Hello,

We inspect substations under contract for grid operators, and we build our own field equipment. We need a wheeled inspection robot that patrols outdoor switchyards by itself, so that our people needn't walk the rounds between live bays. We'd build 60 a year and repair them ourselves.

It carries a thermal camera and a zoom camera. They must see all round, and from 25° below level to 80° above, from at least 0.8 m up. It finds its way with the 16-line lidar we stock: 109 mm across, 80 mm high, held by a central 1/4-20 screw between two 4 mm dowels 88 mm apart.

Our gates are 800 mm clear. The van takes 1,000 mm of length and 1,200 mm of height, and four people must be able to lift the robot, so 110 kg at most. It should reach 1 m/s, climb 20°, cross 40 mm steps and stones, turn round in a 3 m roadway, and not plough up gravel. A patrol lasts 5 hours. It charges on our docks, whose two flat contacts lie 64 mm apart across the lane, 40 mm above the ground. One technician must be able to change the battery at the depot.

It works in rain and dust (IP54) from −20 to +45 °C. It needs an emergency stop to ISO 13850, and must stop if its front touches anything. People will lean on it: allow 200 N at its top from any side, and 200 N down on its front edge or on the stop button.

Building one should cost under €15,000 without cameras and lidar, with no more than €25,000 of tooling in all. We have milling, turning, welding, sheet metal, printing and electronics benches. Regular suppliers do casting, forging, moulding in plastic and rubber, thermoforming, extrusion, gears, stamping, springs and heat treatment.

Regards

# The design

**Getting round without ploughing the gravel**

I size the drives at the 110 kg limit, which is 270 N on each wheel. The simplest chassis is rigid, with four driven wheels that skid to turn. With friction of 0.7, skidding on the spot asks 0.7 × 1,080 N × 0.233 m = 176 N m. Spread over four wheels at a half track of 0.28 m, that is about 24 N m a wheel, all of it spent on scrubbing. It has the fewest parts, but it digs up the paths on every turn. So I steer both axles against each other. The inner wheel reaches 19° and the outer 14°, for a mean radius of about 0.8 m.

A rigid chassis also lifts a wheel on a 40 mm step and shakes the cameras. I hang each wheel on two equal, parallel wishbones, with a coil-over damper on the lower one. The half shaft runs parallel to the wishbones and is as long as they are, so its length doesn't change with travel and its joints needn't plunge. The wheel moves about 20 mm up and 9 mm down.

The tyres are solid, 306 × 88 mm. On a 20° slope the robot needs 369 N plus some 55 N of rolling drag on gravel. That is 424 × 0.153 / 4 = 16 N m a wheel. To climb a 40 mm step from rest, a wheel needs its load times √(153² − 113²) = 103 mm, or 28 N m. A 200 W servo motor with a 40:1 reducer gives 22 N m rated and 45 peak, and the bought half shaft is rated for 120 N m.

Between the side plates I have 120 mm each side of the centre. The motor alone is 103 mm long and its mount 20, so an in-line drive won't fit. A right-angle reducer stands the motor upright and leaves the middle to the steering motor.

For steering I take the wheel's friction at its 32 mm offset from the kingpin: 0.7 × 270 × 0.0325 = 6.1 N m. Two wheels then ask about 250 N at the rack straight ahead. At full lock the inner arm's lever shrinks from 49 to 26 mm; counting both wheels that way, they ask about 470 N. The gearmotor's 7.5 N m on a pinion of 13.5 mm pitch radius gives 555 N. One milled housing spans the frame and holds both rack bushes and the motor's register, so the mesh is set by machining. A bronze key stops the round rack from rolling.

**A low battery that one person can change**

The pack is 38.4 V × 50 Ah = 1,920 Wh and weighs 18 kg. Driving on flat gravel takes 55 N × 1.2 m/s / 0.7, or about 95 W, and electronics, brakes and head about 160 W. With 80% usable, that is 1,536 / 255 = 6 hours.

Taking it out through the top would mean removing deck and electronics. So it hangs on a hatch in the floor. The technician drives the robot up ramps 200 mm high, lowers the pack onto a trolley and rolls it out ahead. If the pack is flat, he first lifts the robot on its two jack plates and sets blocks under the wheels, because a jack left in front would bar the way. Two catch screws hold it while the hatch screws are out, and its plug mates with a floating socket.

Frame and deck are laser-cut aluminium, because steel plate at these sizes would add some 20 kg and break the mass limit. Only the camera column is a steel weldment. A push of 200 N on a pod turned up acts 1,050 − 388 = 662 mm above the column's foot. That is 132 N m on a 40 × 40 × 2 tube with 3.7 cm³ of section, or about 36 MPa, and mild steel yields at 235. The wide foot plate takes this to the legs, and the deck's turned-down edges carry it on to the end legs.

The dock contacts hang 36 mm above the ground, lower than a 40 mm stone. Rigid pins would break, so each hangs on a coil spring with a copper braid inside, and bends aside.

**Seeing all round, in the rain**

A fork round one camera box would be wide and leave its cables outside. I put a pod on each end of one hollow tilt shaft, with the drives in the housing between them. Cables rise through a slip ring in the pan spindle and enter the pods through the shaft, so pan is endless and no loop shows. Tilt runs from −30 to +90°, with hard stops 3° beyond.

Both axes use a stepper with a 48:1 worm: 48 × 0.32 × 0.42 = 6.5 N m at full speed. Half a kilogram of snow on a pod's end asks 0.6. A belt drive would be more efficient, but would need a brake to hold the view. The worm locks at rest. Its bracket swings on its screws to set the mesh, and again after wear.

A locked worm would also take every push on a pod, up to 35 N m, and it is rated for 5. So the wheel sits on its hub with a tolerance ring between them, which slips at 2.5 to 4.5 N m. That stays above the 1.4 which holding the view can ask: 0.6 for the snow, and about 0.8 because the pods are heavier in front. The magnet ring is glued to the hub, which is keyed to the shaft; on the wheel, it would lose the angle at each slip.

The lidar stands on the foredeck, low enough to see kerbs and stones. The pedestal behind it blinds about 50° to the rear, which I cover with two ultrasonic sensors.

**Sixty a year, and little tooling**

Moulds for a body 420 mm wide would eat the tooling budget. Shell and cowl are thermoformed ABS. Pedestal, collar and gutter are nylon powder prints, which need no tool and allow undercuts. The rims are sand-cast A356, then turned: 240 a year pay for a pattern, and bar 242 mm across would be mostly chips. Knuckles and wishbones are milled. Housing and pods are cut from extruded sections with screw ports in the corners; one press run will last for years. Motors, dampers, half shafts, ball joints, worm wheels and tyres are bought.

ABS grows more than the deck: 67 × 10⁻⁶ × 596 mm × 45 K = 1.8 mm. So the shell slides on bushes of 6 mm in holes of 8.

Each of the stop button's two contacts drops its own relay. Either relay cuts the contactor, the drivers' torque and the brakes' feed, and without current the brakes close. The bumper's safety edge bars forward travel but lets the robot back away.

Assembly runs from the floor upward: bulkheads, one side plate with its drives, steering gears, the other side plate, then corners, rails and deck. Column, shell and cowl follow, then the head, built on the bench, and the pedestal round the column. Battery and wheels come last. A gasketed cover in the roof gives access to fuses and control board.

**Where it stands against the brief**

- Gates: met. Width is 650 mm straight and about 720 at full lock, and 730 throughout with the wide bumper.
- Van: height met, about 1,055 mm with the pods at their highest. Length is 899 mm now. With the axles moved, the rear wheels reach 441 mm behind the middle at full lock, and the tail's edge takes some 25 more. The nose must therefore stay 501 mm ahead of the middle, which makes about 967; to be checked.
- Mass: estimated at 91 to 97 kg; to be weighed.
- Speed: met, 75 rpm × 2π × 0.153 m = 1.2 m/s.
- Slope and 40 mm step: torque suffices. The knuckle studs clear the ground by 53 mm. Grip is to be tested.
- Turning: about 2.4 m between walls by geometry. With the axles 560 mm apart the mean radius grows to 0.95 m, and the wide bumper's corner sweeps 2 × √((0.95 + 0.365)² + 0.465²) = 2.8 m. The outer wheel stands about 3° off pure rolling at full lock, so radius and gravel wear are to be tested.
- Cameras: met. The windows stay above 0.81 m even at −30°.
- Lidar: met, on its own 1/4-20 screw and two 4 mm dowels, 2 × 44 = 88 mm apart.
- Patrol of 5 hours: 6 by estimate; to be tested on gravel and in the cold.
- Dock: spacing met, 2 × 32 = 64 mm; contact pressure to be tested. The pack's 38.4 V come from twelve iron phosphate cells, which mustn't be charged below freezing. It needs a heater, which the model doesn't show.
- Battery change: met, but only with the robot raised 200 mm. That leaves 323 mm under the jack plates, and pack, hatch and trolley take 222 + 90 = 312.
- IP54 and temperature: to be tested, above all the black shell in full sun. Its 2 mm of play are used up after 2 / (67 × 10⁻⁶ × 596) = 50 K, which it can pass there, so it must be light in colour or get wider holes.
- Emergency stop: provided; ISO 13850 is to be assessed.
- Front contact: missed in part. The safety edge spans the middle 372 mm. The front wheels stand outside it and feel nothing, and neither does the rear. Bumper and edge must span 730 mm, which still passes the gates, because the front wheel on the inside of a turn reaches 365 mm from the centre at full lock. The edge must also hang level with the floor, 125 mm up instead of 218, to feel a person lying in the way; anything lower is left to the lidar, to be tested. From 1.2 m/s, with friction of 0.7, the robot still runs 1.2² / (2 × 0.7 × 9.81) = 0.10 m after contact, and the edge is only 17 mm deep. The van's length leaves no room for an edge 0.10 m deep, so the robot must slow down before it touches, which isn't provided yet. The tail needs an edge of its own that bars backing.
- 200 N at the top: missed in part. The column carries it. On the housing's lid, 200 × 0.967 = 193 N m of tipping forward stands against 91 × 9.81 × 0.233 = 208, if the centre of mass lies midway. On a pod turned up, 1.05 m above the ground, the push makes 210 and can tip the robot. The axles must stand 560 mm apart instead of 466: 91 × 9.81 × 0.28 = 250 N m, as much as the track gives sideways. The turn then takes about 2.8 m. Pushed at a pod's outer end, the pan worm would see 200 × 0.177 = 35 N m; pushed at the front of a raised pod, the tilt worm would see 200 × 0.128 = 26. Both are rated for 5, so each worm wheel slips on its hub at 2.5 to 4.5; to be tested, also in the cold and after many slips. Pushed from the front, a pod turned up slips only 3° before its stop pin takes the rest: (26 − 2.5) / 0.02 m = 1,175 N, 6 mm out from the shaft. In a pin of 6 mm that is 7,050 N mm / 21.2 mm³, or about 330 MPa, too near what an unhardened pin bears. It must be a hardened one.
- 200 N on the front edge: 200 N × 176 mm / 330 mm³ = 107 MPa at the bend of the 3 mm stainless plate, even without its gussets, against a yield of at least 210; met in the middle, still open at the new corners. On the stop button, a steel disc under the roof spreads the blow; to be tested.
- Cost: not costed, neither the €15,000 for each robot nor the €25,000 of tooling; both need suppliers' prices before release. Formed shells, prints, laser-cut plates and bought drives serve it.

The model that follows doesn't have the longer wheelbase, the wide, low bumper, the tail's edge, the hardened stop pin, the pack's heater, the slowing before contact, or the shell's light colour or wider holes yet, and mustn't be released without them. The wheelbase takes a frame 47 mm longer at each end, because the damper mounts' screws already stand 5 mm from the bulkheads; nose, charging contacts and leads must be laid out round it. With all that in, length, mass and cost are to be added up, 200 N on the bumper's new corners worked out, the centre of mass found on scales, and the push on a raised pod tried.

design.py (build123d, millimetres) builds the pieces and their assembly, and ends with product, the parts list, where each made piece names the folder of its shop programs. Part 1 of 7:

FILE: design.py
"""Substation inspection robot: four driven and steered wheels on double wishbones, a lidar, and a pan-tilt camera head."""

import functools
import math
from collections import namedtuple

from build123d import *


X, Y, Z = Vector(1, 0, 0), Vector(0, 1, 0), Vector(0, 0, 1)
BOTH = (1, -1)
STAND = Rot(0, 0, -90)  # the sizes count x forward and y to the left; the robot stands facing -y
ON_FLOOR = (Align.CENTER, Align.CENTER, Align.MIN)
PITCH = {2: 0.4, 3: 0.5, 4: 0.7, 5: 0.8, 6: 1, 8: 1.25, 10: 1.5, 24: 1}  # coarse, but for M24
CLEAR = {2: 2.4, 3: 3.4, 4: 4.5, 5: 5.5, 6: 6.6, 8: 8.5}
CLINCH_D = 6.4  # hole for an M5 self-clinching nut
EDGE_BREAK = 0.3  # milled on the long plates and the rails, where a hand meets them; smaller pieces are tumbled

# Wheels
AXLE_X, AXLE_Z, WHEEL_FACE_Y = 233, 153, 321
WHEEL_TURN = (9, -12, 15, 0)
TYRE_W, TREAD_PITCHES, TREAD_DEPTH, BEAD_STRETCH = 88, 54, 5, 2.5
SIDEWALL_RIB_R, SIDEWALL_RIB_Z, SIDEWALL_RIB_D = 128, 42.5, 2
RIM_R, RIM_SEAT_R, RIM_BORE_R, RIM_W, RIM_LIP, STAR_T = 121, 109, 104, 78, 6, 16
RIM_FLANGE_Z, RIM_EDGE, RIM_MOAT_R, RIM_MOAT = -3, 1.5, 115, 4
RIM_BACK_R, RIM_LEAD = 114, 3  # the inner flange is low and tapered: a cone presses the tyre over it onto its glued bed
STAR_HUB_R, STAR_HUB_SINK, STAR_EDGE, STAR_CORNER_R = 33, 1.5, 1, 2.6
STAR_WINDOW = ((47, 0), (77, 23.5), (103, 17))  # radius, angle from the window's middle
STAR_TRIANGLE, STAR_NOTCH = ((67, 0), (38, 21)), ((88, 0), (112, 8))
WHEEL_BOLT_R, WHEEL_BOLT_TURN, WHEEL_DOWEL_R, WHEEL_DOWEL_TURN = 23, 16, 25, 46
SPIGOT_D, SPIGOT_DEPTH, RIM_EYE_D = 32, 11.5, 8
HUB_FLANGE_D, HUB_FLANGE_T, HUB_COLLAR_D, HUB_COLLAR, HUB_SPIGOT, STUB_HEX = 62, 8, 26, 6, 5.5, 17
END_WASHER_D, END_WASHER_T = 28, 5.5

# Suspension: equal, parallel wishbones, with the half shaft parallel to them
KINGPIN_Y, PIVOT_Y, ARM_DROP, LOWER_BALL_Z, UPPER_BALL_Z = 248, 140, 34, 87, 220
ARM_L = math.hypot(KINGPIN_Y - PIVOT_Y, ARM_DROP)
ARM_WAY = Vector(0, KINGPIN_Y - PIVOT_Y, -ARM_DROP).normalized()
ARM_T, ARM_EYE_IN, ARM_EYE_OUT, ARM_TIP_W, ARM_EDGE, ARM_LUG_Y, ARM_LUG_X = 18, 20.5, 34.5, 22, 3, 74, 44
BAR_L, BAR_R, BAR_H, BAR_SCREW_X, BAR_SCREW_Z, BAR_LEAD = 39, 10, 26, 11, 18, 1
BUSH_D, PIN_D, PIVOT_PIN_L, PIN_THREAD = 12, 10, 70, 13  # ISO 7379 shoulder screws, each through both bushes of a wishbone
DAMPER_PIN_L, DAMPER_PIN_SINK = 30, 14  # the shoulder stands in a bored seat, which keeps the bending from its thread
BALL_D, BALL_RISE, BALL_NECK, BALL_SHANK, BALL_STUD, BALL_MOUTH, BALL_COLLAR, BOOT_D = 16, 15, 15, 18, 19, 4.5, 3.5, (20, 13)
JAM_NUT_H, JAM_GAP = 5, 1  # a ball joint is turned until its stud stands upright, and locked there
BLOCK, BLOCK_Y, BLOCK_T, BLOCK_LIP_D, BLOCK_BOLT_X, BLOCK_CORNER = 64, 267, 28, 36, 26, 3
BLOCK_DOWEL_X, BLOCK_DOWEL_L, BLOCK_DOWEL_IN = 17, 24, 8
DOWEL_CLOSE, DOWEL_SLOT_L, DOWEL_EASY = 4.02, 5, 4.1  # the dowels' distance strays by 0.07: the steering arm has a close hole and a slot, ear and bracket two easy holes
WHEEL_BEARING = (20, 42, 12, 27)  # 7004 B, back to back, which spreads their load centres to 38: bore, outside, width, inner ring
HUB_SEAL, STUB_SEAL = (HUB_COLLAR_D, 34, 4), (32, 42, 4)
RETAINER_T, RETAINER_SCREW = 5, (15, 25)
EAR_T, EAR_R, STEER_ARM_T, STEER_ARM_R = UPPER_BALL_Z - BALL_RISE - AXLE_Z - BLOCK / 2, 12, 8, 12
BRACKET_TOP, BRACKET_WEB, BRACKET_FOOT, BRACKET_TOE = 11, 10, 8, 13
BRACKET_H = AXLE_Z - BLOCK / 2 - STEER_ARM_T - (LOWER_BALL_Z - BALL_RISE - BRACKET_FOOT)
DAMPER_X, DAMPER_TOP, DAMPER_EYE_W, DAMPER_EYE_R, DAMPER_BUMP, DAMPER_DROOP = 52, Vector(0, 153, 236), 15, 9, 11, 4.5
DAMPER_FOOT = Vector(0, PIVOT_Y, LOWER_BALL_Z + ARM_DROP) + ARM_WAY * ARM_LUG_Y
DAMPER_L, DAMPER_WAY = (DAMPER_FOOT - DAMPER_TOP).length, (DAMPER_FOOT - DAMPER_TOP).normalized()
SPRING_D, SPRING_WIRE, SPRING_COILS, SPRING_L, SPRING_FREE, SPRING_TOP, SEAT_THREAD = 34, 5, 9, 90, 102, 24, 23
CLEVIS_W, CLEVIS_SLOT, CLEVIS_BACK, CLEVIS_SCREW_X = 30, DAMPER_EYE_W + 0.4, 15, 8
DAMPER_BOLT, DAMPER_BOLT_HOLE = 6, 6.1  # leaves the eye sleeve a wall that bears the bolt's preload
JOINT_D, BELL_R, BELL_MOUTH, CAGE_R, CAGE_W = 32, 20, 8, (12, 15), 9  # Rzeppa joints: at every lock the wheel turns as evenly as its reducer
HALF_SHAFT_D, HALF_SHAFT_NECK, SHAFT_BOOT_L, SHAFT_BOOT_T = 18, 14, 32, 2
DRIVE_SPLINE, DRIVE_SHAFT_L = (16, 0.8, 18), 22  # DIN 5480 W16 x 0.8 x 18: its flanks carry the peak of 45 N m at 40 MPa
SPLINE_PLAY, SPLINE_ROOM = 0.04, 0.2 * DRIVE_SPLINE[1]  # it centres on its flanks; the tips clear the shaped roots by 0.2 modules, as in DIN 5480
DRIVE_Z, DRIVE_SQUARE, DRIVE_PILOT, DRIVE_BOLT, DRIVE_MOUNT_T = AXLE_Z + ARM_DROP, 60, 50, 24.75, 20
DRIVE_SEAL, DRIVE_SEAL_DEPTH, DRIVE_PILOT_DEPTH, DRIVE_MOUNT_BORE = (JOINT_D, 42, 7), 14, 3.5, 36

# Steering: the arms lead 27 degrees inward, and at full lock the inner wheel stands at 19 degrees and the outer at 14.
# The tie rods slope as the wishbones do, and their inner joints meet the side plates before an arm can go over centre
STEER_X, TIE_OUT_Y, RACK_BACK, TIE_IN_Y, RACK_Z, RACK_D, RACK_FLAT, RACK_END, RACK_TRAVEL = 54, 221, 66, 153, 180, 20, 8, 11, 13
RACK_X, TIE_OUT_Z, TIE_IN_Z = AXLE_X - RACK_BACK, AXLE_Z - BLOCK / 2 + BALL_RISE, RACK_Z - RACK_FLAT - BALL_RISE
TIE_ROD_L, TIE_ROD_AF = 30, 17
RACK_MODULE, RACK_GAPS, PINION_TEETH, PINION_W, PINION_HUB_D, PINION_HUB, PINION_BORE, BACKLASH = 1.5, 11, 18, 16, 23, 16, 12, 0.1
PINION_R = RACK_MODULE * PINION_TEETH / 2
PINION_OFF = RACK_D / 2 - RACK_MODULE + PINION_R
GEARBOX_NOSE, GEARBOX_W, GEARBOX_TOP, GEARBOX_BORE, GEARBOX_FLOOR, GEARBOX_BOLT = 31, 64, 30, 36, 4, 23.5
GEARBOX_ARM, GEARBOX_FOOT, GEARBOX_FILLET, GUIDE_SCREW = 32, (50, 17), 8.5, 18.5
RACK_BUSH, RACK_WIPER, RACK_WIPER_IN = (RACK_D, 25, 20), (RACK_D, 25, 4), 0.5
RACK_KEY_Y, RACK_KEY_D, RACK_KEY_FLANGE, RACK_KEY_SCREW, RACK_WAY = 50, 16, (20, 34, 4), 12.5, (6, 48, 3)  # the key takes the 2.4 N m with which the tie rods roll the rack
RACK_KEY_PLAY = 0.08  # of its tongue in the keyway

# Frame
FRAME_X, FRAME_Y, FRAME_Z, FRAME_TOP, SIDE_T, FLOOR_T, BULKHEAD_T, END_PLATE_T = 313, 126, 127, 272, 6, 4, 10, 3
INSIDE_Y, FLOOR_Z, BULKHEAD_X = FRAME_Y - SIDE_T, FRAME_Z + FLOOR_T, FRAME_X - BULKHEAD_T / 2
SIDE_SCREW_Z, FLOOR_SCREW_Y, FLOOR_FLANGE_L, FLANGE_SCREW_X, FLANGE_SCREW_Z = (144, 201, 260), (-80, 0, 80), 260, (-105, 0, 105), 152
BULKHEAD_WINDOW = (190, 46, 198)  # width, height, middle
FRONT_PLATE_SCREW, BUMPER_SCREW_Y, BUMPER_SCREW_Z = (32, 160), (-90, 0, 90), 241
PANEL_SWITCH_Y, PANEL_SONAR_Y, PANEL_THREAD = (-34, 0, 34), 72, 18
RAIL_W, RAIL, RAIL_WALL, RAIL_SCREW_Y = 30, 25, 3, 104
RAIL_KEY_HOLE, RAIL_SOCKET_HOLE = 9.5, 14  # each screw clamps one wall, and its tool passes the other
RAIL_TOP, DECK_Z, DECK_T, LEG_T, LEG_FLANGE = FRAME_TOP + RAIL, 376, 4, 3, 24
DECK_TOP, LEG_H = DECK_Z + DECK_T, DECK_Z - RAIL_TOP
LEG_W, LEG_X, LEG_SCREW_X, LEG_FOOT_Y, LEG_HEAD_Y = 62, (269, -24), 20, 108, 142
TAIL_LEG_X, TAIL_LEG_FOOT, TAIL_LEG_HEAD, TAIL_LEG_SCREWS = -300, 195, 95, 20
DECK_X, DECK_Y, DECK_TAB_X, DECK_TAB_W, SHELL_SCREW_Z = (-350, 346), 178, (310, -286), 20, 358
DECK_HOLES, GROMMET_D = ((312, 0), (-190, 85), (-275, 0)), 44
DECK_HEM, DECK_HEM_X, DECK_HEM_H = 540, 12, 20  # the turned-down edges carry the column's moment to the end legs
BATTERY, BATTERY_SCREW, BATTERY_LEAD, BATTERY_GRIP, BATTERY_GRIP_X, BATTERY_GRIP_Z = (276, 188, 215), (110, 75), 4, (36, 110, 20), 70, 160  # grips below and in both ends
BATTERY_PLUG_X, BATTERY_PLUG, BATTERY_SOCKET, SOCKET_EAR = -112, (20, 56, 16), (30, 66, 26), (12, 4)  # it plugs itself in as it rises, and nothing stands above its top
CATCH_Z, CATCH_POCKET = 255, (11, 11)  # two screws hold the pack up while the hatch's screws are out
JACK_PLATE, JACK_PLATE_X = (22, 220, 4), FRAME_X + END_PLATE_T - 11  # to change the pack, the robot is raised 200 on these, or driven up ramps of 200
HATCH, HATCH_OPENING, HATCH_SCREW_X, HATCH_SCREW_Y = (304, 226), (280, 192), (-115, 0, 115), 104  # pack and hatch, 222 high, come down on a trolley of 90 and roll out ahead
FLOOR_DRAIN_D, FLOOR_DRAINS = 10, ((170, 90), (280, 90))
CHARGE_X, CHARGE_Y, CHARGE_BLOCK, CHARGE_SCREW_Y, CHARGE_SHOE_D, CHARGE_SHOE_H, CHARGE_LOW = -270, 32, (30, 130, 15), 54, 26, 22, 36
CHARGE_SPRING_D, CHARGE_WIRE, CHARGE_COILS, CHARGE_SWING = 16, 2.5, 11, 60  # the pins bend aside over a stone of 50, and press on the dock's plates
CHARGE_SPIGOT, CHARGE_BRAID, CHARGE_PRELOAD = (10.9, 7), (4, 8), 2  # a copper braid inside each spring carries the current, and holds the spring short
CHARGE_COLLAR, LUG_T, LUG_REACH, LUG_H = (20, 5), 1.2, 13, 14
CHARGE_BOSS_D, CHARGE_BOSS = 23.5, 10  # the bosses fill the floor's holes, and lift the live nuts 6 above it

# Bumper
EDGE_Z, EDGE_H, EDGE_W, BUMPER_H, BUMPER_PLATE_T = 218, 21, 17, 15, 3
BUMPER_Z = EDGE_Z + EDGE_H - BUMPER_H
GUSSET_Y, GUSSET_L, GUSSET_H, GUSSET_TIP, GUSSET_FOOT = 60, 42, 14, 9, 16
BUMPER_NOSE, BUMPER_CORNER, BUMPER_END_X, BUMPER_ROOT_W = 501, (399, 186), 368, 220
EDGE_DIP, EDGE_DIP_Y, EDGE_SEAM, EDGE_SEAM_BACK = 3, (120, 130), 1, 6
CORE_SCREW, CORE_STUD_OUT, BUMPER_WINDOW, BUMPER_WINDOW_AT, COWL_TAB, INSERT_D = (409, 88), 11, 32, (424, 40), (335, 150), 5

# Shell and cowl: the flat faces, each through three corners on the left side, before they are rounded
SHELL_T, SHELL_R, SHELL_TOP, SKIRT_Z, ARCH_Z, SEAM_X, SEAM_GAP, SKIRT_X, SKIRT_RAMP = 3, 16, 486, 337, 347, 322, 0.6, (-117, 66), 12
SHELL_Y, SHELL_DRAFT = 211, 4
SHELL_HOLE_D, SHELL_BUSH_D, SHELL_BUSH_FLANGE = 8, 6, (12, 1)  # the shell slides on its bushes: it grows 1.8 more than the deck in 45 K
SHELL_SIDE = ((0, SHELL_Y, SKIRT_Z), (100, SHELL_Y, SKIRT_Z), (0, SHELL_Y - 100 * math.tan(math.radians(SHELL_DRAFT)), SKIRT_Z + 100))
SHELL_BAND = ((-324, 204, 438), (322, 207, 397), (0, 183, 462))
SHELL_ROOF = ((-324, 181, 482), (322, 184, 441), (322, 80, SHELL_TOP))
SHELL_FLAT = ((0, 0, SHELL_TOP), (100, 0, SHELL_TOP), (0, 100, SHELL_TOP))
SHELL_TAIL = ((-402, 0, SKIRT_Z), (-402, 100, SKIRT_Z), (-392, 0, 440))
SHELL_TAIL_BAND = ((-392, 0, 440), (-392, 100, 440), (-365, 0, SHELL_TOP))
SHELL_HAUNCH = ((-312, SHELL_Y, SKIRT_Z), (-402, 120, SKIRT_Z), (-316, 204, 438))
SHELL_HAUNCH_BAND = ((-316, 204, 438), (-392, 127, 440), (-308, 180, 484))
UPSTAND, UPSTAND_R, UPSTAND_T, UPSTAND_H, UPSTAND_FLANGE = (-49, 60, 90), 4, 2, 12, 8  # the roof's opening inside the pedestal: from x, to x, width
COLUMN_SEAL_T, COLUMN_SEAL_OVER = 10, 0.5  # the oversize holds it while its sealant cures
COLUMN_LEADS = {"head": (4, 7.5), "thermal camera": (14, 5), "microphone": (22, 3), "zoom camera": (32, 5)}  # place ahead of the column, and diameter
GUTTER_X, GUTTER_Y, GUTTER_DEPTH, GUTTER_T, GUTTER_LAND, GUTTER_GAP = (SEAM_X - 6, SEAM_X + 7), 188, 11, 2.5, 8, 5  # its lip clears the cowl by 2
GUTTER_END_Z, GUTTER_LAND_END_Z = 408, 427  # trough and land end blunt at these heights
SERVICE_COVER, SERVICE_AT, SERVICE_LAP, SERVICE_T, RIVET_NUT = (172, 242), (-152, 0), 14, 2, (6, 9, 10)  # over the fuse block, and the hood's whole lid with its screws
COWL_SIDE = ((SEAM_X, SHELL_Y, SKIRT_Z), (SEAM_X + 100, SHELL_Y - 4, SKIRT_Z), (SEAM_X, *SHELL_SIDE[2][1:]))  # drafted
COWL_TOP = ((SEAM_X, 0, SHELL_TOP), (SEAM_X + 100, 0, SHELL_TOP - 4), (SEAM_X, 100, SHELL_TOP))
COWL_CHEEK = ((330, 212, 340), (396, 184, 245), (404, 183, 400))
COWL_FACE = ((461, 0, 245), (472, 0, 445), (395, 184, 245))
COWL_CROWN = ((472, 0, 445), (402, 172, 423), (335, 60, 486))
COWL_CORNER = ((404, 183, 392), (330, 207, 400), (404, 162, 426))
COWL_R, COWL_HEM = 12, ((SEAM_X + SEAM_GAP, ARCH_Z - 4), (340, 304), (366, BUMPER_Z + BUMPER_H + 0.5))
NOSE_SINK, NOSE_BLEND, NOSE_MOUTH, NOSE_PANEL = 14, 4, (181, 434, 410, 26), (160, 409, 389, 12)  # width along the facet, top at the ridge, top at the side, corner
NOSE_WINDOW, NOSE_HOLES, NOSE_HOLE_D, BROW_HOLE = (116, 312, 36, 68), ((47, 377), (43, 296)), 9, (33, 420, 17)
SENSOR_SCREW, SENSOR_SLEEVE, HOLDER_INSERT = 43, 9, 14

# Pedestal, column and lidar
PEDESTAL_W, PEDESTAL_T, PEDESTAL_R, PLINTH_Z, PLINTH_STEP = 128, 3, 6, 514, 3
PEDESTAL_FRONT, PEDESTAL_TOP, PEDESTAL_BACK = ((121, 514), (61, 750)), ((61, 751), (-112, 782)), ((-55, 514), (-66, 707))
PEDESTAL_CHIN, PEDESTAL_TAIL, PEDESTAL_BEVEL, PEDESTAL_SPLIT = ((-66, 718), (-112, 738)), -115, 9, 10
RECESS_Z, RECESS_MOUTH, RECESS, RECESS_BEVEL, RECESS_DEPTH = 636, (72, 148), (54, 128), 9, 56
RECESS_RISE = 16  # its floor climbs toward the back, and sheds water
PEDESTAL_SCREW_Y, PEDESTAL_SCREW_Z, PEDESTAL_BACK_Z = 49, (552, 702), (540, 680)
PEDESTAL_HOLE_D, PEDESTAL_SPOT_D = 4.8, 8.5  # ISO 273 coarse: the holes of the two prints stray by 0.6 from each other
COLUMN, COLUMN_WALL, COLUMN_X, COLUMN_PLATE_T, COLUMN_TOP, COLUMN_FOOT, COLUMN_CAP = 40, 2, -24, 8, 754, (70, 334), (-104, 0, 76)
FOOT_SCREW, WELD_NUT = (28, 160), (9, 3.5)  # DIN 929 M4
LIDAR_X, LIDAR_D, LIDAR_Z, LIDAR_BANDS, LIDAR_POST_R, LIDAR_POST_L = 240, 109, 494, (26, 39, 15), 38, 108
LIDAR_SEAT_D, COLLAR_R, COLLAR_H = 100, (76, 58), 32
COLLAR_VENT_Z, COLLAR_VENT_ANGLE, LIDAR_RIBS, LIDAR_RIB_Z, LIDAR_RIB_GAP = (16, 25), 110, 36, (8, 22), (1.5, 5)
COLLAR_RING, COLLAR_GROOVE = (LIDAR_D, 4), (115.4, 9, 14.2)  # an O-ring under the vent's sill, squeezed 20%
LIDAR_THREAD, LIDAR_SCREW_L, LIDAR_DOWEL_Y = (6.35, 1.27), 12.7, 44  # 1/4-20 UNC between two dowels of 4
ANTENNA, ANTENNA_LEAN, ANTENNA_L, STUB_ANTENNA_L, TAIL_LAMP = (-243, 135), 12, 280, 110, (-338, 372)
STOP_BUTTON_X, STOP_HOLE_D, STOP_PLATE_D, STOP_PLATE_T = -325, 22.4, 58, 2  # 22 mm, IEC 60947-5-1

# Head
PAN_X, PAN_ANGLE, TILT_Z, TILT_ANGLE = -66, -53, 907, 17
HEAD_X, HEAD_W, HEAD_R, HEAD_WALL, HEAD_Z, HEAD_BASE_T, HEAD_BODY_H, HEAD_LID_T, HEAD_EDGE, HEAD_SCREW_IN = (-72, 110), 128, 10, 3.5, 795, 12, 160, 8, 4, 7
HEAD_FLOOR = HEAD_Z + HEAD_BASE_T
PAN_BEARING, TILT_BEARING, WORM_BEARING = (40, 52, 7, 44), (25, 37, 7, 28.8), (8, 22, 7, 12.1)  # 61808, 6805, 608
PAN_SEAL, TILT_SEAL = (44, 52, 4), (25, 32, 4)
NECK_D, NECK_TOP, NECK_SCREW, SPINDLE_BORE, SLIP_RING, SPINDLE_THREAD = 78, 786, (14, 31), 16, (22, 42, 44, 3), (25, 1.5, 10)
NECK_SEAL_Z, NECK_SEAL_T = (762, 782), 1.5  # the pedestal's roof squeezes it by a third
NECK_DOWELS, NECK_DOWEL_L = ((-30, -8), (30, -8)), 16  # the head keeps its zero when it is refitted
SLIP_ROTOR = (12, 16)  # its neck and its drum
SLEEVE_FLANGE_D, SLEEVE_FLANGE_T, SLEEVE_D, SLEEVE_SCREW_R, PAN_SPAN = 84, 7, 62, 36.5, 25
WORM_MODULE, WORM_TEETH, WORM_D, WORM_L, WORM_RISE, WORM_BACKLASH = 1.25, 48, 14, 22, 23, 0.05  # 0.1 degree of play; lapped together, and packed with grease
WORM_WHEEL_D, WORM_WHEEL_W, WORM_WHEEL_BORE, WORM_HUB_D, WORM_HUB, WORM_BOSS_D, WORM_BOSS, SHAFT_FLAT = 63.5, 12, 28, 40, 10, 44, 4, 1
CLUTCH_RING, CLUTCH_LAND, CLUTCH_GAP = (WORM_HUB_D, 43, 8), 3, 0.3  # the wheel slips on its hub at 2.5 to 4.5 N m; a land centres it, and the gap keeps it off the magnet ring
KEY_W, KEY_L, KEY_SEAT, KEY_WAY, KEY_Z = 4, 18, 2.5, 1.8, 5.5  # DIN 6885
WORM_OFF, WORM_SEATS = (WORM_MODULE * WORM_TEETH + WORM_D) / 2, (-24, 22)
WORM_BRACKET_X, WORM_BRACKET_W, WORM_BRACKET_TOP, WORM_BRACKET_SLOT, WORM_BRACKET_SCREWS = (-41, 47), 42, 20, (-23, 21, -12), ((-30, -13), (33, -13))
WORM_BRACKET_PLAY = (5, 4.1)  # its screws' holes: it swings about the second to set the mesh, and again after wear
WORM_LOCK, WORM_STUB, COUPLING, COUPLING_X, COUPLING_SET_X = (24, 5), 8, (14, 14), 30.5, (34, 41)
MOTOR_SQUARE, MOTOR_L, MOTOR_BOLT, MOTOR_SHAFT, MOTOR_SHAFT_L, MOTOR_PILOT, MOTOR_SINK, READER_SCREW = 42.3, 48, 15.5, 5, 9, (22, 2), 3.5, (-29, -16)  # NEMA 17
CARRIER_D, CARRIER_T, CARRIER_SPIGOT_D, CARRIER_IN, CARRIER_SCREW_R = 62, 3, 44, 50, 26.5
TILT_SHAFT_HALF, TILT_SHAFT_BORE, TILT_WHEEL_Y = 100, 15, -(HEAD_W / 2 - HEAD_WALL - WORM_RISE)
TILT_STOPS, STOP_PIN, STOP_PIN_Y, STOP_RING, STOP_NOTCH = (-33, 93), (6, 14), 45, 9, 8  # 3 degrees beyond the working range
WAVE_SPRING = (25.2, 28.6, 1)  # takes up the 0.4 by which the extruded body's width strays
SHAFT_RING, SHAFT_GROOVE, WIPER_RING, WIPER_GLAND = (22, 1.5), (22.6, 70, 72.1), (4, 1), (5.6, 1.4)  # O-rings, squeezed 20%
GASKET_T, GASKET_GAP, COVER_LIP = 1, 0.8, 1  # a cover seats on its lip, and the gasket inside it is squeezed 20%
POD_Y, POD_W, POD_H, POD_R, POD_WALL, POD_X, POD_FACE_T, POD_CAP_T, POD_SCREW_IN = 125, 104, 88, 9, 3.5, (-104, 120), 8, 6, 7
POD_EDGE, COUNTERBORE = 2, (7.6, 4)
POD_HUB_D, POD_HUB_T, POD_BOSS_D, POD_BOSS, POD_HUB_SCREW_R = 58, 4, 38, 26, 24
THERMAL_WINDOW, DAY_WINDOW, WINDOW_T, WINDOW_LAP = (44, 4), (52, -4), 3, 4  # diameter, height over the pod's axis
TRAY_T, TRAY_W, TRAY_L, TRAY_Z, TRAY_SCREW, CAMERA_SCREW_X = 2, 76, 96, -34, (32, -18), (45, 80)
WIPER_AT, WIPER_L, WIPER_HUB_D, WIPER_HUB_H, WIPER_HUB_GAP, WIPER_SLOT, WIPER_SOCKET = (31, 30), 74, 12, 11, 1, (6.2, 1), 5.5
LEAF_W, LEAF_T, LEAF_X, LEAF_DROP, LEAF_FREE, BLADE_SCREW_X = 6, 0.4, (5, -18, -36, -50), 3, 7, (-39.5, -46.5)
BLADE_L, BLADE_LIP, BLADE_CARRIER = 62, 4, (7, 4)
LAMP_X, LAMP_STUD, LAMP_D, LAMP_RISE, LAMP_ENDS = 100, 10, 26, 15, (-10, 28)
HEAD_BOARD, HEAD_BOARD_AT, CONTROL_BOARD, CONTROL_BOARD_AT, BOARD_T, BOARD_SCREW_IN, SPACER_L = (68, 64), (69, 19), (140, 100), (-152, -28), 1.6, 4.5, 8

HOOD, HOOD_WALL, HOOD_RIM, HOOD_SCREW, HOOD_PILLAR, HOOD_LID_T = (144, 104, 41), 2.5, 6, (66, 62), 40, 2  # board and hood lie across the deck
HOOD_FOAM_T, HOOD_GAP, HOOD_PAD_T, HOOD_EAR_H = 3, 2, 4, 4  # the foam is squeezed by a third below, and a quarter above
NOTCH_PLAY, TIE_SHELF, TIE_SLOT, TIE_CRADLE = 0.5, (123, 8, 6), (1.5, 4), 0.5  # between its two slots each tie draws its lead onto a low bridge

# Bought boxes on the deck: length, width, height and places
COMPUTER, COMPUTER_AT = (130, 170, 55), ((98, 0),)
DRIVER, DRIVER_AT = (100, 56, 32), ((240, -104), (240, 104), (-285, -104))
ROUTER, ROUTER_AT = (90, 60, 28), ((-285, 104),)
CONVERTER, CONVERTER_AT = (110, 56, 30), ((-140, -140),)
CONTACTOR, CONTACTOR_AT = (44, 40, 50), ((-125, 142),)
FUSE, FUSE_AT = (24, 56, 26), ((-125, 79),)
IMU, IMU_AT = (44, 36, 22), ((105, -140),)
BOX_EAR, BOX_EAR_T = 12, 4

# Plugs on the two boards, and the control board's leads over their jackets
PLUG_ROW_Y, POWER_ROW_Y = 36, 30
CONTROL_PLUGS = {
    **{name: (x, PLUG_ROW_Y) for name, x in {"contactor": -54, "left nose": -41, "right nose": -29, "computer": 18, "bus": 29, "safety edge": 42}.items()},
    **{name: (x, POWER_ROW_Y) for name, x in {"head": 0, "supply": 54}.items()},
    **{name: (x, -PLUG_ROW_Y) for name, x in {"router": -54, "left lamp": -44, "left sonar": -33, "start": -21, "release": -9, "right sonar": 3, "right lamp": 14, "stop button": 28, "drivers": 44}.items()},
}
BOARD_LEADS = dict.fromkeys(CONTROL_PLUGS, 4) | {"head": COLUMN_LEADS["head"][1], "supply": 7, "drivers": 6, "contactor": 5, "stop button": 5, "computer": 5, "safety edge": 5}
HEAD_PLUGS = {"pan motor": (-14, -27.5), "tilt motor": (14, -27.5), "pan reader": (-29.5, -8), "tilt reader": (-29.5, 8), "supply": (-15, 26.5), "wiper": (4, 27), "lamp": (15, 27)}


# ---------------------------------------------------------------- features that many pieces share

Bore = namedtuple("Bore", "at way d depth kind sink", defaults=("through", 0))  # kind: through, blind, ream, ream blind, tap, tap through
Flange = namedtuple("Flange", "at out width angle length")  # middle of the bend's start, way out, degrees up, straight length


def pilot_depth(hole):
    return hole.depth + 3 * PITCH[hole.d] if hole.kind == "tap" else hole.depth


def drill(holes):
    """Cuts holes; blind ones end in the drill's point, and a blind thread has its pilot under it."""
    tools = []
    for hole in holes:
        way, at = Vector(hole.way).normalized(), Vector(hole.at)
        tools.append(Solid.make_cylinder(hole.d / 2, hole.depth, Plane(at, z_dir=way)))
        if hole.kind in ("blind", "ream blind", "tap"):
            r = round(hole.d - PITCH[hole.d], 1) / 2 if hole.kind == "tap" else hole.d / 2
            if hole.kind == "tap":
                tools.append(Solid.make_cylinder(r, pilot_depth(hole) - hole.depth, Plane(at + way * hole.depth, z_dir=way)))
            tools.append(Solid.make_cone(r, 0, r * math.tan(math.radians(20)), Plane(at + way * pilot_depth(hole), z_dir=way)))
        if hole.sink:
            tools.append(Solid.make_cone(hole.sink / 2, hole.d / 2, (hole.sink - hole.d) / 2, Plane(at, z_dir=way)))
    add(tools, mode=Mode.SUBTRACT)


def fold(flanges, t):
    """Adds bent flanges to a sheet that lies on z = 0; the inner radius is the thickness."""
    for flange in flanges:
        up, out = math.copysign(1, flange.angle), Vector(*flange.out, 0)
        start = Vector(*flange.at, t / 2)
        land = Face.make_rect(flange.width, t, Plane(start, x_dir=out.cross(Z), z_dir=out))
        hinge = Axis(start + Z * up * 1.5 * t, out.cross(Z) * up)
        turn = math.radians(abs(flange.angle))
        add(Solid.revolve(land, abs(flange.angle), hinge))
        add(Solid.extrude(land.rotate(hinge, abs(flange.angle)), (out * math.cos(turn) + Z * up * math.sin(turn)) * flange.length))


def make_sheet(outline, t, flanges=(), holes=()):
    """A laser-cut blank with its bent flanges, and the holes that are drilled afterwards."""
    with BuildPart() as sheet:
        extrude(outline, t, dir=Z)
        fold(flanges, t)
        if holes:
            drill(holes)
    return sheet.part


def turned(profile):
    """Revolves an outline of (radius, z) about Z."""
    revolve(Face(Wire.make_polygon([(r, 0, z) for r, z in profile])), Axis.Z)


def rod(d, start, end, mode=Mode.ADD):
    way = Vector(end) - Vector(start)
    add(Solid.make_cylinder(d / 2, way.length, Plane(start, z_dir=way)), mode=mode)


def brick(x, y, z, mode=Mode.ADD):
    add(Solid.make_box(x[1] - x[0], y[1] - y[0], z[1] - z[0], Plane((x[0], y[0], z[0]))), mode=mode)


def circles(d, spots):
    with Locations(*spots):
        Circle(d / 2, mode=Mode.SUBTRACT)


def hexagon(across, z0, z1, mode=Mode.ADD):
    corners = [(*polar(across / math.sqrt(3), 60 * k), z0) for k in range(6)]
    extrude(Face(Wire.make_polygon(corners)), z1 - z0, dir=Z, mode=mode)


def polar(r, angle):
    return r * math.cos(math.radians(angle)), r * math.sin(math.radians(angle))


def four(x, y):
    return [(a * x, b * y) for a in BOTH for b in BOTH]


def mirrored(half):
    """An outline from its half on the +y side."""
    return [*half, *[(x, -y) for x, y in reversed(half) if y]]


def facet(corners, inside):
    """The plane through three corners, facing away from a point inside."""
    a, b, c = map(Vector, corners)
    normal = (b - a).cross(c - a).normalized()
    return Plane(a, z_dir=normal if normal.dot(a - Vector(inside)) > 0 else -normal)


def paired(faces, inside):
    """The planes of faces on the left side, and their twins on the right."""
    left = [facet(f, inside) for f in faces]
    return left + [facet([(x, -y, z) for x, y, z in f], inside) for f, p in zip(faces, left) if abs(p.z_dir.Y) > 0.001]


def faceted(planes, bounds, radius, wall=0):
    """A convex body behind the planes, its edges rounded; with a wall, the room inside that body."""
    core = Solid.make_box(*(hi - lo for lo, hi in bounds), Plane([lo for lo, hi in bounds]))
    for plane in planes:
        core = core.split(plane.offset(-radius), Keep.BOTTOM)
    return core.offset_3d([], radius - wall, kind=Kind.ARC)


def place(origin, z=Z, x=None):
    return Location(Plane(origin, x_dir=x, z_dir=z))


# ---------------------------------------------------------------- shell, cowl, pedestal

BODY_MIDDLE = (0, 0, 400)
SHELL_PLANES = paired([SHELL_SIDE, SHELL_BAND, SHELL_ROOF, SHELL_FLAT, SHELL_TAIL, SHELL_TAIL_BAND, SHELL_HAUNCH, SHELL_HAUNCH_BAND], BODY_MIDDLE)
COWL_FACES = [COWL_SIDE, SHELL_BAND, SHELL_ROOF, COWL_TOP, COWL_CHEEK, COWL_CROWN, COWL_CORNER]
COWL_PLANES = paired(COWL_FACES, BODY_MIDDLE)
NOSE_PLANES = paired([COWL_FACE], BODY_MIDDLE)
SHELL_WAY = [Vector(0, *polar(1, 90 - s * (90 - SHELL_DRAFT))) for s in BOTH]  # out of the left and the right side
SHELL_SCREW_Y = SHELL_Y - (SHELL_SCREW_Z - SKIRT_Z) * math.tan(math.radians(SHELL_DRAFT))
SHELL_SCREWS = [(Vector(x, s * SHELL_SCREW_Y, SHELL_SCREW_Z), way) for x in DECK_TAB_X for s, way in zip(BOTH, SHELL_WAY)]
TAIL_LAMPS = [(Axis((TAIL_LAMP[0], 0, TAIL_LAMP[1]), Y).intersect(p), p.z_dir) for p in paired([SHELL_HAUNCH], BODY_MIDDLE)]
SHELL_BUSH_PROFILE = [(2.15, -SHELL_T), (SHELL_BUSH_D / 2, -SHELL_T), (SHELL_BUSH_D / 2, 0), (SHELL_BUSH_FLANGE[0] / 2, 0), (SHELL_BUSH_FLANGE[0] / 2, SHELL_BUSH_FLANGE[1]), (2.15, SHELL_BUSH_FLANGE[1])]
SHELL_HOLES = [Bore(at + way * 0.5, -way, d, SHELL_T + 1) for d, spots in ((SHELL_HOLE_D, SHELL_SCREWS), (CLEAR[8], TAIL_LAMPS)) for at, way in spots]
SERVICE_OPENING, SERVICE_SCREWS = [v - 2 * SERVICE_LAP for v in SERVICE_COVER], [(a * (SERVICE_COVER[0] - SERVICE_LAP) / 2, b * (SERVICE_COVER[1] - SERVICE_LAP) / 2) for a, b in (*four(1, 1), *four(1, 1 / 3), (0, 1), (0, -1))]
SHELL_HOLES += [Bore((SERVICE_AT[0] + x, SERVICE_AT[1] + y, SHELL_TOP + 0.5), -Z, RIVET_NUT[0], SHELL_T + 1) for x, y in SERVICE_SCREWS]
SHELL_ROOF_HOLES = [((LIDAR_X, 0), LIDAR_D + 6), ((STOP_BUTTON_X, 0), STOP_HOLE_D), *[((ANTENNA[0], s * ANTENNA[1]), 12.4) for s in BOTH]]


@functools.cache
def shell_body(wall=0, end=SEAM_X + 60, low=SKIRT_Z - 60):
    return faceted(SHELL_PLANES, ((-500, end), (-300, 300), (low, 600)), SHELL_R, wall)


def upstand_outline(grow=0):
    with BuildSketch() as outline:
        with Locations((sum(UPSTAND[:2]) / 2, 0)):
            RectangleRounded(UPSTAND[1] - UPSTAND[0] + 2 * grow, UPSTAND[2] + 2 * grow, UPSTAND_R + grow)
    return outline.sketch


def make_shell():
    with BuildPart() as shell:
        add(shell_body())
        add(shell_body(SHELL_T), mode=Mode.SUBTRACT)
        with BuildSketch(Plane.XZ):
            Polygon((-500, ARCH_Z), (SKIRT_X[0] - SKIRT_RAMP, ARCH_Z), (SKIRT_X[0], SKIRT_Z), (SKIRT_X[1], SKIRT_Z), (SKIRT_X[1] + SKIRT_RAMP, ARCH_Z), (SEAM_X, ARCH_Z), (SEAM_X, 600), (-500, 600), align=None)
        extrude(amount=300, both=True, mode=Mode.INTERSECT)
        with BuildSketch(Plane.XY.offset(SHELL_TOP)):
            add(upstand_outline(UPSTAND_T + 0.3))
            with Locations(SERVICE_AT):
                RectangleRounded(*SERVICE_OPENING, 8)
            for at, d in SHELL_ROOF_HOLES:
                with Locations(at):
                    Circle(d / 2)
        extrude(amount=-2 * SHELL_T, mode=Mode.SUBTRACT)
        drill(SHELL_HOLES)
    return shell.part


def make_seam_gutter():
    """Glued under the shell's front edge, it laps the seam, and spills what gets in beyond the deck's sides."""
    (back, front), floor = GUTTER_X, SHELL_T + GUTTER_DEPTH
    slab = lambda start, end: Solid.make_box(end - start, 2 * GUTTER_Y, 200, Plane((start, -GUTTER_Y, GUTTER_END_Z)))
    with BuildPart() as gutter:
        add(slab(back - GUTTER_LAND, front) & shell_body(SHELL_T))
        add(shell_body(floor), mode=Mode.SUBTRACT)
        add(slab(back - GUTTER_LAND, back) & shell_body(SHELL_T + GUTTER_T), mode=Mode.SUBTRACT)
        brick((back - GUTTER_LAND, back), (-GUTTER_Y, GUTTER_Y), (GUTTER_END_Z, GUTTER_LAND_END_Z), Mode.SUBTRACT)
        add(slab(back + GUTTER_T, front - GUTTER_T) - shell_body(floor - GUTTER_T), mode=Mode.SUBTRACT)
        add(slab(front - GUTTER_T, front) - shell_body(SHELL_T + GUTTER_GAP), mode=Mode.SUBTRACT)
    return gutter.part


def make_roof_upstand():
    """Glued in from below; water that gets into the pedestal stays on the roof, and leaves under the plinth."""
    with BuildPart() as upstand:
        extrude(Pos(0, 0, -SHELL_T) * upstand_outline(UPSTAND_T + UPSTAND_FLANGE), UPSTAND_T, dir=-Z)
        extrude(Pos(0, 0, -SHELL_T) * upstand_outline(UPSTAND_T), SHELL_T + UPSTAND_H, dir=Z)
        extrude(upstand_outline(), 2 * UPSTAND_H, both=True, mode=Mode.SUBTRACT)
    return upstand.part


def make_column_seal():
    """One half of the closed-cell plug that fills the upstand round the column; it and the leads between the halves are bedded in sealant."""
    with BuildPart() as seal:
        with BuildSketch():
            add(upstand_outline(COLUMN_SEAL_OVER))
            with Locations((COLUMN_X, 0)):
                RectangleRounded(COLUMN - 2 * COLUMN_SEAL_OVER, COLUMN - 2 * COLUMN_SEAL_OVER, 2 * COLUMN_WALL - COLUMN_SEAL_OVER, mode=Mode.SUBTRACT)
            for x, d in COLUMN_LEADS.values():
                circles(d, [(x, 0)])
            split(bisect_by=Plane.ZX)
        extrude(amount=COLUMN_SEAL_T)
    return seal.part


def make_service_cover():
    with BuildPart() as cover:
        with BuildSketch():
            RectangleRounded(*SERVICE_COVER, 8)
            circles(CLEAR[4], SERVICE_SCREWS)
        extrude(amount=SERVICE_T)
    return cover.part


def make_service_gasket():
    """The cover seats on the rivet nuts' heads, and squeezes it 20%."""
    with BuildPart() as gasket:
        with BuildSketch():
            RectangleRounded(*SERVICE_COVER, 8)
            RectangleRounded(*SERVICE_OPENING, 8, mode=Mode.SUBTRACT)
            circles(RIVET_NUT[1] + 0.4, SERVICE_SCREWS)
        extrude(amount=GASKET_T)
    return gasket.part


def make_shell_bush():
    """Takes its screw's force past the plastic to the deck's tab."""
    with BuildPart() as bush:
        turned(SHELL_BUSH_PROFILE)
    return bush.part


def make_button_plate():
    """Spreads a blow on the stop button over the roof."""
    with BuildPart() as plate:
        with BuildSketch():
            Circle(STOP_PLATE_D / 2)
            circles(STOP_HOLE_D, [(0, 0)])
        extrude(amount=STOP_PLATE_T)
    return plate.part


def nose_plane(side, sink=0):
    """A facet of the nose: x runs from the ridge along it, y is the height, z points out."""
    normal = NOSE_PLANES[side < 0].z_dir
    along = Z.cross(normal).normalized()
    ridge = Vector(COWL_FACE[0]) - X * sink / normal.X
    return Plane(ridge - normal.cross(along) * ridge.Z, x_dir=along, z_dir=normal)


def nose_outline(side, sink, width, top, corner_top, corner, grow):
    with BuildSketch() as outline:
        past = 30
        Polygon(*[(side * u, v + grow) for u, v in ((-past, 200), (width, 200), (width, corner_top), (-past, top + past * (top - corner_top) / width))][::side], align=None)
        fillet(outline.vertices().sort_by_distance((side * width, corner_top, 0))[0], corner)
    return nose_plane(side, sink) * outline.sketch.face()


@functools.cache
def cowl_body(wall=0):
    """The nose with its sunk panel; with a wall, the room in it."""
    with BuildPart() as body:
        add(faceted(COWL_PLANES + NOSE_PLANES, ((SEAM_X - 30, 600), (-300, 300), (150, 600)), COWL_R, wall))
        for side in BOTH:
            rims = [nose_outline(side, sink + wall, *size, wall / 3).outer_wire() for sink, size in ((-0.5, NOSE_MOUTH), (NOSE_SINK, NOSE_PANEL))]
            above = Solid.extrude(Face(rims[0]), nose_plane(side).z_dir * 10)
            add([s.split(Plane.XZ, Keep.BOTTOM if side > 0 else Keep.TOP) for s in (Solid.make_loft(rims, ruled=True), above)], mode=Mode.SUBTRACT)
        panels = [body.faces().filter_by(nose_plane(side)).sort_by(SortBy.AREA)[-1] for side in BOTH]
        fillet([e for panel in panels for e in panel.edges() if abs(e.center().Y) > COWL_R and e.center().Z > BUMPER_Z], NOSE_BLEND + wall)
        fillet([e for e in body.edges() if abs((e @ 0).Y) + abs((e @ 1).Y) < 0.01 and e.center().X > SEAM_X + 100 and e.center().Z < NOSE_MOUTH[1]], COWL_R - wall)
    return body.part


def on_panel(side, u, z):
    """A point of the sunk panel, as (y, z) seen from the front."""
    point = nose_plane(side, NOSE_SINK).from_local_coords((side * u, z))
    return round(point.Y), round(point.Z)


def cowl_openings():
    """Sensor windows and holes, seen from the front."""
    with BuildSketch() as openings:
        with Locations(*[on_panel(s, *NOSE_WINDOW[:2]) for s in BOTH]):
            RectangleRounded(NOSE_WINDOW[2] - 2, NOSE_WINDOW[3], 4)
        with Locations(*[on_panel(-1, *hole) for hole in NOSE_HOLES]):
            Circle(NOSE_HOLE_D / 2)
        with Locations(*[(s * BROW_HOLE[0], BROW_HOLE[1]) for s in BOTH]):
            SlotOverall(BROW_HOLE[2], NOSE_HOLE_D, rotation=90)
    return openings.sketch


def make_cowl():
    with BuildPart() as cowl:
        add(cowl_body())
        add(cowl_body(SHELL_T), mode=Mode.SUBTRACT)
        with BuildSketch(Plane.XZ):
            Polygon((COWL_HEM[0][0], 600), *COWL_HEM, (600, COWL_HEM[-1][1]), (600, 600), align=None)
        extrude(amount=300, both=True, mode=Mode.INTERSECT)
        extrude(Plane.YZ.offset(500) * cowl_openings(), 120, dir=-X, mode=Mode.SUBTRACT)
    return cowl.part


SENSOR_PLACES = [nose_plane(s, NOSE_SINK).location * Pos(s * NOSE_WINDOW[0], NOSE_WINDOW[1], -SHELL_T - SENSOR_SLEEVE) for s in BOTH]
HOLDER_FLOOR = Plane(SENSOR_PLACES[0].inverse() * Pos(0, 0, BUMPER_Z + BUMPER_H))
HOLDER_FOOT = Axis((0, 0, SENSOR_SLEEVE - HOLDER_INSERT), Y).intersect(HOLDER_FLOOR)
COWL_SCREW = tuple((SENSOR_PLACES[0] * Pos(HOLDER_FOOT)).position)[:2]
CHEEK = COWL_PLANES[COWL_FACES.index(COWL_CHEEK)].offset(-SHELL_T)
LUG_WAY = Vector(CHEEK.z_dir.X, CHEEK.z_dir.Y, 0).normalized()
LUG_PLACES = [place((COWL_TAB[0], s * COWL_TAB[1], DECK_TOP), Z, (LUG_WAY.X, s * LUG_WAY.Y, 0)) for s in BOTH]
COWL_INSERTS = [(x, s * y, z) for x, y, z in ((*COWL_SCREW, BUMPER_Z + BUMPER_H), (*COWL_TAB, DECK_TOP)) for s in BOTH]

def make_sensor_holder():
    """A sleeve behind a window of the nose, on a foot that stands on the bumper."""
    with BuildPart() as holder:
        with BuildSketch():
            RectangleRounded(NOSE_WINDOW[2] + 10, 2 * SENSOR_SCREW + 10, 4)
            RectangleRounded(NOSE_WINDOW[2] + 2, NOSE_WINDOW[3] + 2, 3, mode=Mode.SUBTRACT)
            circles(2.4, [(0, s * SENSOR_SCREW) for s in BOTH])
        extrude(amount=SENSOR_SLEEVE)
        brick((-10, 10), (-100, -SENSOR_SCREW - 4), (0, SENSOR_SLEEVE))
        brick((-10, 10), (-100, HOLDER_FOOT.Y + 14), (HOLDER_FOOT.Z - 8, SENSOR_SLEEVE))
        split(bisect_by=HOLDER_FLOOR)
        rod(INSERT_D, HOLDER_FOOT, HOLDER_FOOT + HOLDER_FLOOR.z_dir * 9, Mode.SUBTRACT)
    return holder.part


def make_cowl_lug():
    """Reaches from the deck to the cowl's cheek."""
    with BuildPart() as lug:
        brick((-8, 80), (-10, 10), (0, 8))
        split(bisect_by=Plane(LUG_PLACES[0].inverse() * CHEEK.location), keep=Keep.BOTTOM)
        rod(INSERT_D, (0, 0, 0), (0, 0, 8), Mode.SUBTRACT)
    return lug.part


def wall_plane(edge, inside):
    (x0, z0), (x1, z1) = edge
    return facet(((x0, 0, z0), (x1, 0, z1), (x0, 10, z0)), inside)


PEDESTAL_MIDDLE = (0, 0, 745)
PEDESTAL_FACE = Plane(wall_plane(PEDESTAL_FRONT, PEDESTAL_MIDDLE).origin, x_dir=Y, z_dir=wall_plane(PEDESTAL_FRONT, PEDESTAL_MIDDLE).z_dir)


def on_pedestal(y, z, depth=0):
    """A place on the pedestal's front face, or that deep behind it."""
    return PEDESTAL_FACE.location * Pos(y, (z - PEDESTAL_FRONT[0][1]) / PEDESTAL_FACE.y_dir.Z, -depth)


PEDESTAL_SCREWS = [(s * PEDESTAL_SCREW_Y, z) for z in PEDESTAL_SCREW_Z for s in BOTH]
PEDESTAL_SPOT, PEDESTAL_BACK_X = 5, COLUMN_X - COLUMN / 2 - WELD_NUT[1]
MICROPHONE = on_pedestal(0, RECESS_Z, RECESS_DEPTH - 18) * place((0, RECESS[1] / 2, 0), -Y, X)  # hangs in the recess's ceiling
PEDESTAL_BEVELS = [Plane(on_pedestal(s * (PEDESTAL_W / 2 - PEDESTAL_BEVEL), 600).position, z_dir=PEDESTAL_FACE.z_dir + Y * s) for s in BOTH]


def pedestal_body(wall=0):
    """The pedestal's outside; with a wall, the room in it."""
    top, back, chin = (wall_plane(edge, PEDESTAL_MIDDLE).offset(-wall) for edge in (PEDESTAL_TOP, PEDESTAL_BACK, PEDESTAL_CHIN))
    face, tail, floor = PEDESTAL_FACE.offset(-wall), Plane((PEDESTAL_TAIL + wall, 0, 0), z_dir=-X), Plane.XY.offset(SHELL_TOP - 30)
    ring = [floor, face, top, tail, chin, back]
    with BuildPart() as body:
        with BuildSketch(Plane.XZ):
            corners = [a.intersect(b).intersect(Plane.XZ) for a, b in zip(ring, ring[1:] + ring[:1])]
            Polygon(*[(c.X, c.Z) for c in corners], align=None)
        extrude(amount=PEDESTAL_W / 2 - wall, both=True)
        for bevel in PEDESTAL_BEVELS:
            split(bisect_by=bevel.offset(-wall), keep=Keep.BOTTOM)
        fillet([e for e in body.edges() if e.center().Z > SHELL_TOP], PEDESTAL_R - wall)
    return body.part


@functools.cache
def pedestal_skin():
    """The hollow pedestal before it is split into body and front."""
    sides = [Plane((0, s * PEDESTAL_W / 2, 0), z_dir=Y * s) for s in BOTH]
    waist = [*sides, *PEDESTAL_BEVELS, PEDESTAL_FACE, wall_plane(PEDESTAL_BACK, PEDESTAL_MIDDLE)]
    with BuildPart() as skin:
        add(pedestal_body())
        add(faceted([p.offset(PLINTH_STEP) for p in waist], ((-200, 200), (-100, 100), (SHELL_TOP - 10, PLINTH_Z - PEDESTAL_R)), PEDESTAL_R))
        add(pedestal_body(PEDESTAL_T), mode=Mode.SUBTRACT)
        add(faceted([p.offset(PLINTH_STEP) for p in waist], ((-200, 200), (-100, 100), (SHELL_TOP - 10, SHELL_TOP + UPSTAND_H + 1)), PEDESTAL_R, PEDESTAL_T), mode=Mode.SUBTRACT)
        split(bisect_by=Plane.XY.offset(SHELL_TOP))
        rod(NECK_D + 2, (PAN_X, 0, COLUMN_TOP), (PAN_X, 0, 800), Mode.SUBTRACT)
    return skin.part


def pedestal_front_zone(gap):
    """What belongs to the front panel: the face, and a tongue that closes the roof up to the neck."""
    with BuildPart() as zone:
        with BuildSketch(PEDESTAL_FACE.offset(-PEDESTAL_SPLIT)):
            Rectangle(200, 700)
        extrude(amount=40)
        with BuildSketch(wall_plane(PEDESTAL_TOP, PEDESTAL_MIDDLE).offset(-PEDESTAL_T - 1)):
            Rectangle(400, 400)
        roof = extrude(amount=20, mode=Mode.PRIVATE)
        add(roof & Solid.make_box(160, NECK_D + 3 + 2 * gap, 100, Plane((PAN_X + 8 - gap, -NECK_D / 2 - 1.5 - gap, 720))))
    return zone.part


def make_pedestal():
    with BuildPart() as pedestal:
        add(pedestal_skin())
        add(pedestal_front_zone(0.3), mode=Mode.SUBTRACT)
        brick((PAN_X, PAN_X + 10), (-NECK_D / 2 - 1.2, NECK_D / 2 + 1.2), (COLUMN_TOP, 800), Mode.SUBTRACT)
        for y, z in PEDESTAL_SCREWS:  # bosses for the front's screws
            with BuildSketch(Plane(on_pedestal(y, z, PEDESTAL_SPLIT))):
                with Locations((math.copysign(3.5, y), 0)):
                    Rectangle(20, 14)
            extrude(amount=-12)
            rod(INSERT_D, on_pedestal(y, z, PEDESTAL_SPLIT).position, on_pedestal(y, z, PEDESTAL_SPLIT + 9).position, Mode.SUBTRACT)
        for z in PEDESTAL_BACK_Z:  # wells for the screws into the column
            outside = PEDESTAL_BACK[0][0] + (z - PEDESTAL_BACK[0][1]) * (PEDESTAL_BACK[1][0] - PEDESTAL_BACK[0][0]) / (PEDESTAL_BACK[1][1] - PEDESTAL_BACK[0][1])
            rod(16, (outside + 1.5, 0, z), (PEDESTAL_BACK_X, 0, z))
            rod(9, (-80, 0, z), (PEDESTAL_BACK_X - PEDESTAL_SPOT, 0, z), Mode.SUBTRACT)
            rod(CLEAR[4], (-80, 0, z), (PEDESTAL_BACK_X, 0, z), Mode.SUBTRACT)
    return pedestal.part


def make_pedestal_front():
    recess = Plane(on_pedestal(0, RECESS_Z))
    with BuildPart() as front:
        add(pedestal_skin())
        add(pedestal_front_zone(0), mode=Mode.INTERSECT)
        with BuildSketch(recess.offset(-1)):
            RectangleRounded(RECESS_MOUTH[0] + 4, RECESS_MOUTH[1] + 4, 12)
        extrude(amount=-RECESS_BEVEL)
        for wall, mode in ((PEDESTAL_T, Mode.ADD), (0, Mode.SUBTRACT)):
            for depth, rise in ((RECESS_BEVEL, 0), (RECESS_DEPTH + wall, RECESS_RISE)):
                with BuildSketch(recess.offset(-depth)):
                    with Locations((0, rise / 2)):
                        RectangleRounded(RECESS[0] + 2 * wall, RECESS[1] + 2 * wall - rise, 6 + wall)
            loft(ruled=True, mode=mode)
        with BuildSketch(recess):
            RectangleRounded(*RECESS_MOUTH, 12)
        with BuildSketch(recess.offset(-RECESS_BEVEL)):
            RectangleRounded(*RECESS, 6)
        loft(ruled=True, mode=Mode.SUBTRACT)
        rod(12.4, (MICROPHONE * Pos(0, 0, 1)).position, (MICROPHONE * Pos(0, 0, -5)).position, Mode.SUBTRACT)  # for the microphone
        for y, z in PEDESTAL_SCREWS:
            rod(12, on_pedestal(y, z, 2).position, on_pedestal(y, z, PEDESTAL_SPLIT).position)
            rod(PEDESTAL_SPOT_D, on_pedestal(y, z).position, on_pedestal(y, z, PEDESTAL_SPOT).position, Mode.SUBTRACT)
            rod(PEDESTAL_HOLE_D, on_pedestal(y, z).position, on_pedestal(y, z, PEDESTAL_SPLIT).position, Mode.SUBTRACT)
    return front.part


def make_lidar_collar():
    """Glued on with the lidar as its gauge; the vent in front drains the gap above the O-ring."""
    bore = LIDAR_D / 2 + 1
    with BuildPart() as collar:
        with BuildSketch(Plane.XZ):
            with BuildLine():
                Polyline((COLLAR_R[1], COLLAR_H), (bore, COLLAR_H), (bore, 0), (COLLAR_R[0], 0), (COLLAR_R[0], 2))
                RadiusArc((COLLAR_R[0], 2), (COLLAR_R[1] + 3, COLLAR_H - 8), 60)
                Line((COLLAR_R[1] + 3, COLLAR_H - 8), (COLLAR_R[1], COLLAR_H))
            make_face()
        revolve(axis=Axis.Z)
        rod(COLLAR_GROOVE[0], Z * COLLAR_GROOVE[1], Z * COLLAR_GROOVE[2], Mode.SUBTRACT)
        with BuildSketch(Plane.XY.offset(COLLAR_VENT_Z[0])):
            Polygon((0, 0), *[polar(2 * COLLAR_R[0], share * COLLAR_VENT_ANGLE) for share in (-0.5, 0, 0.5)], align=None)
        extrude(amount=COLLAR_VENT_Z[1] - COLLAR_VENT_Z[0], mode=Mode.SUBTRACT)
    return collar.part
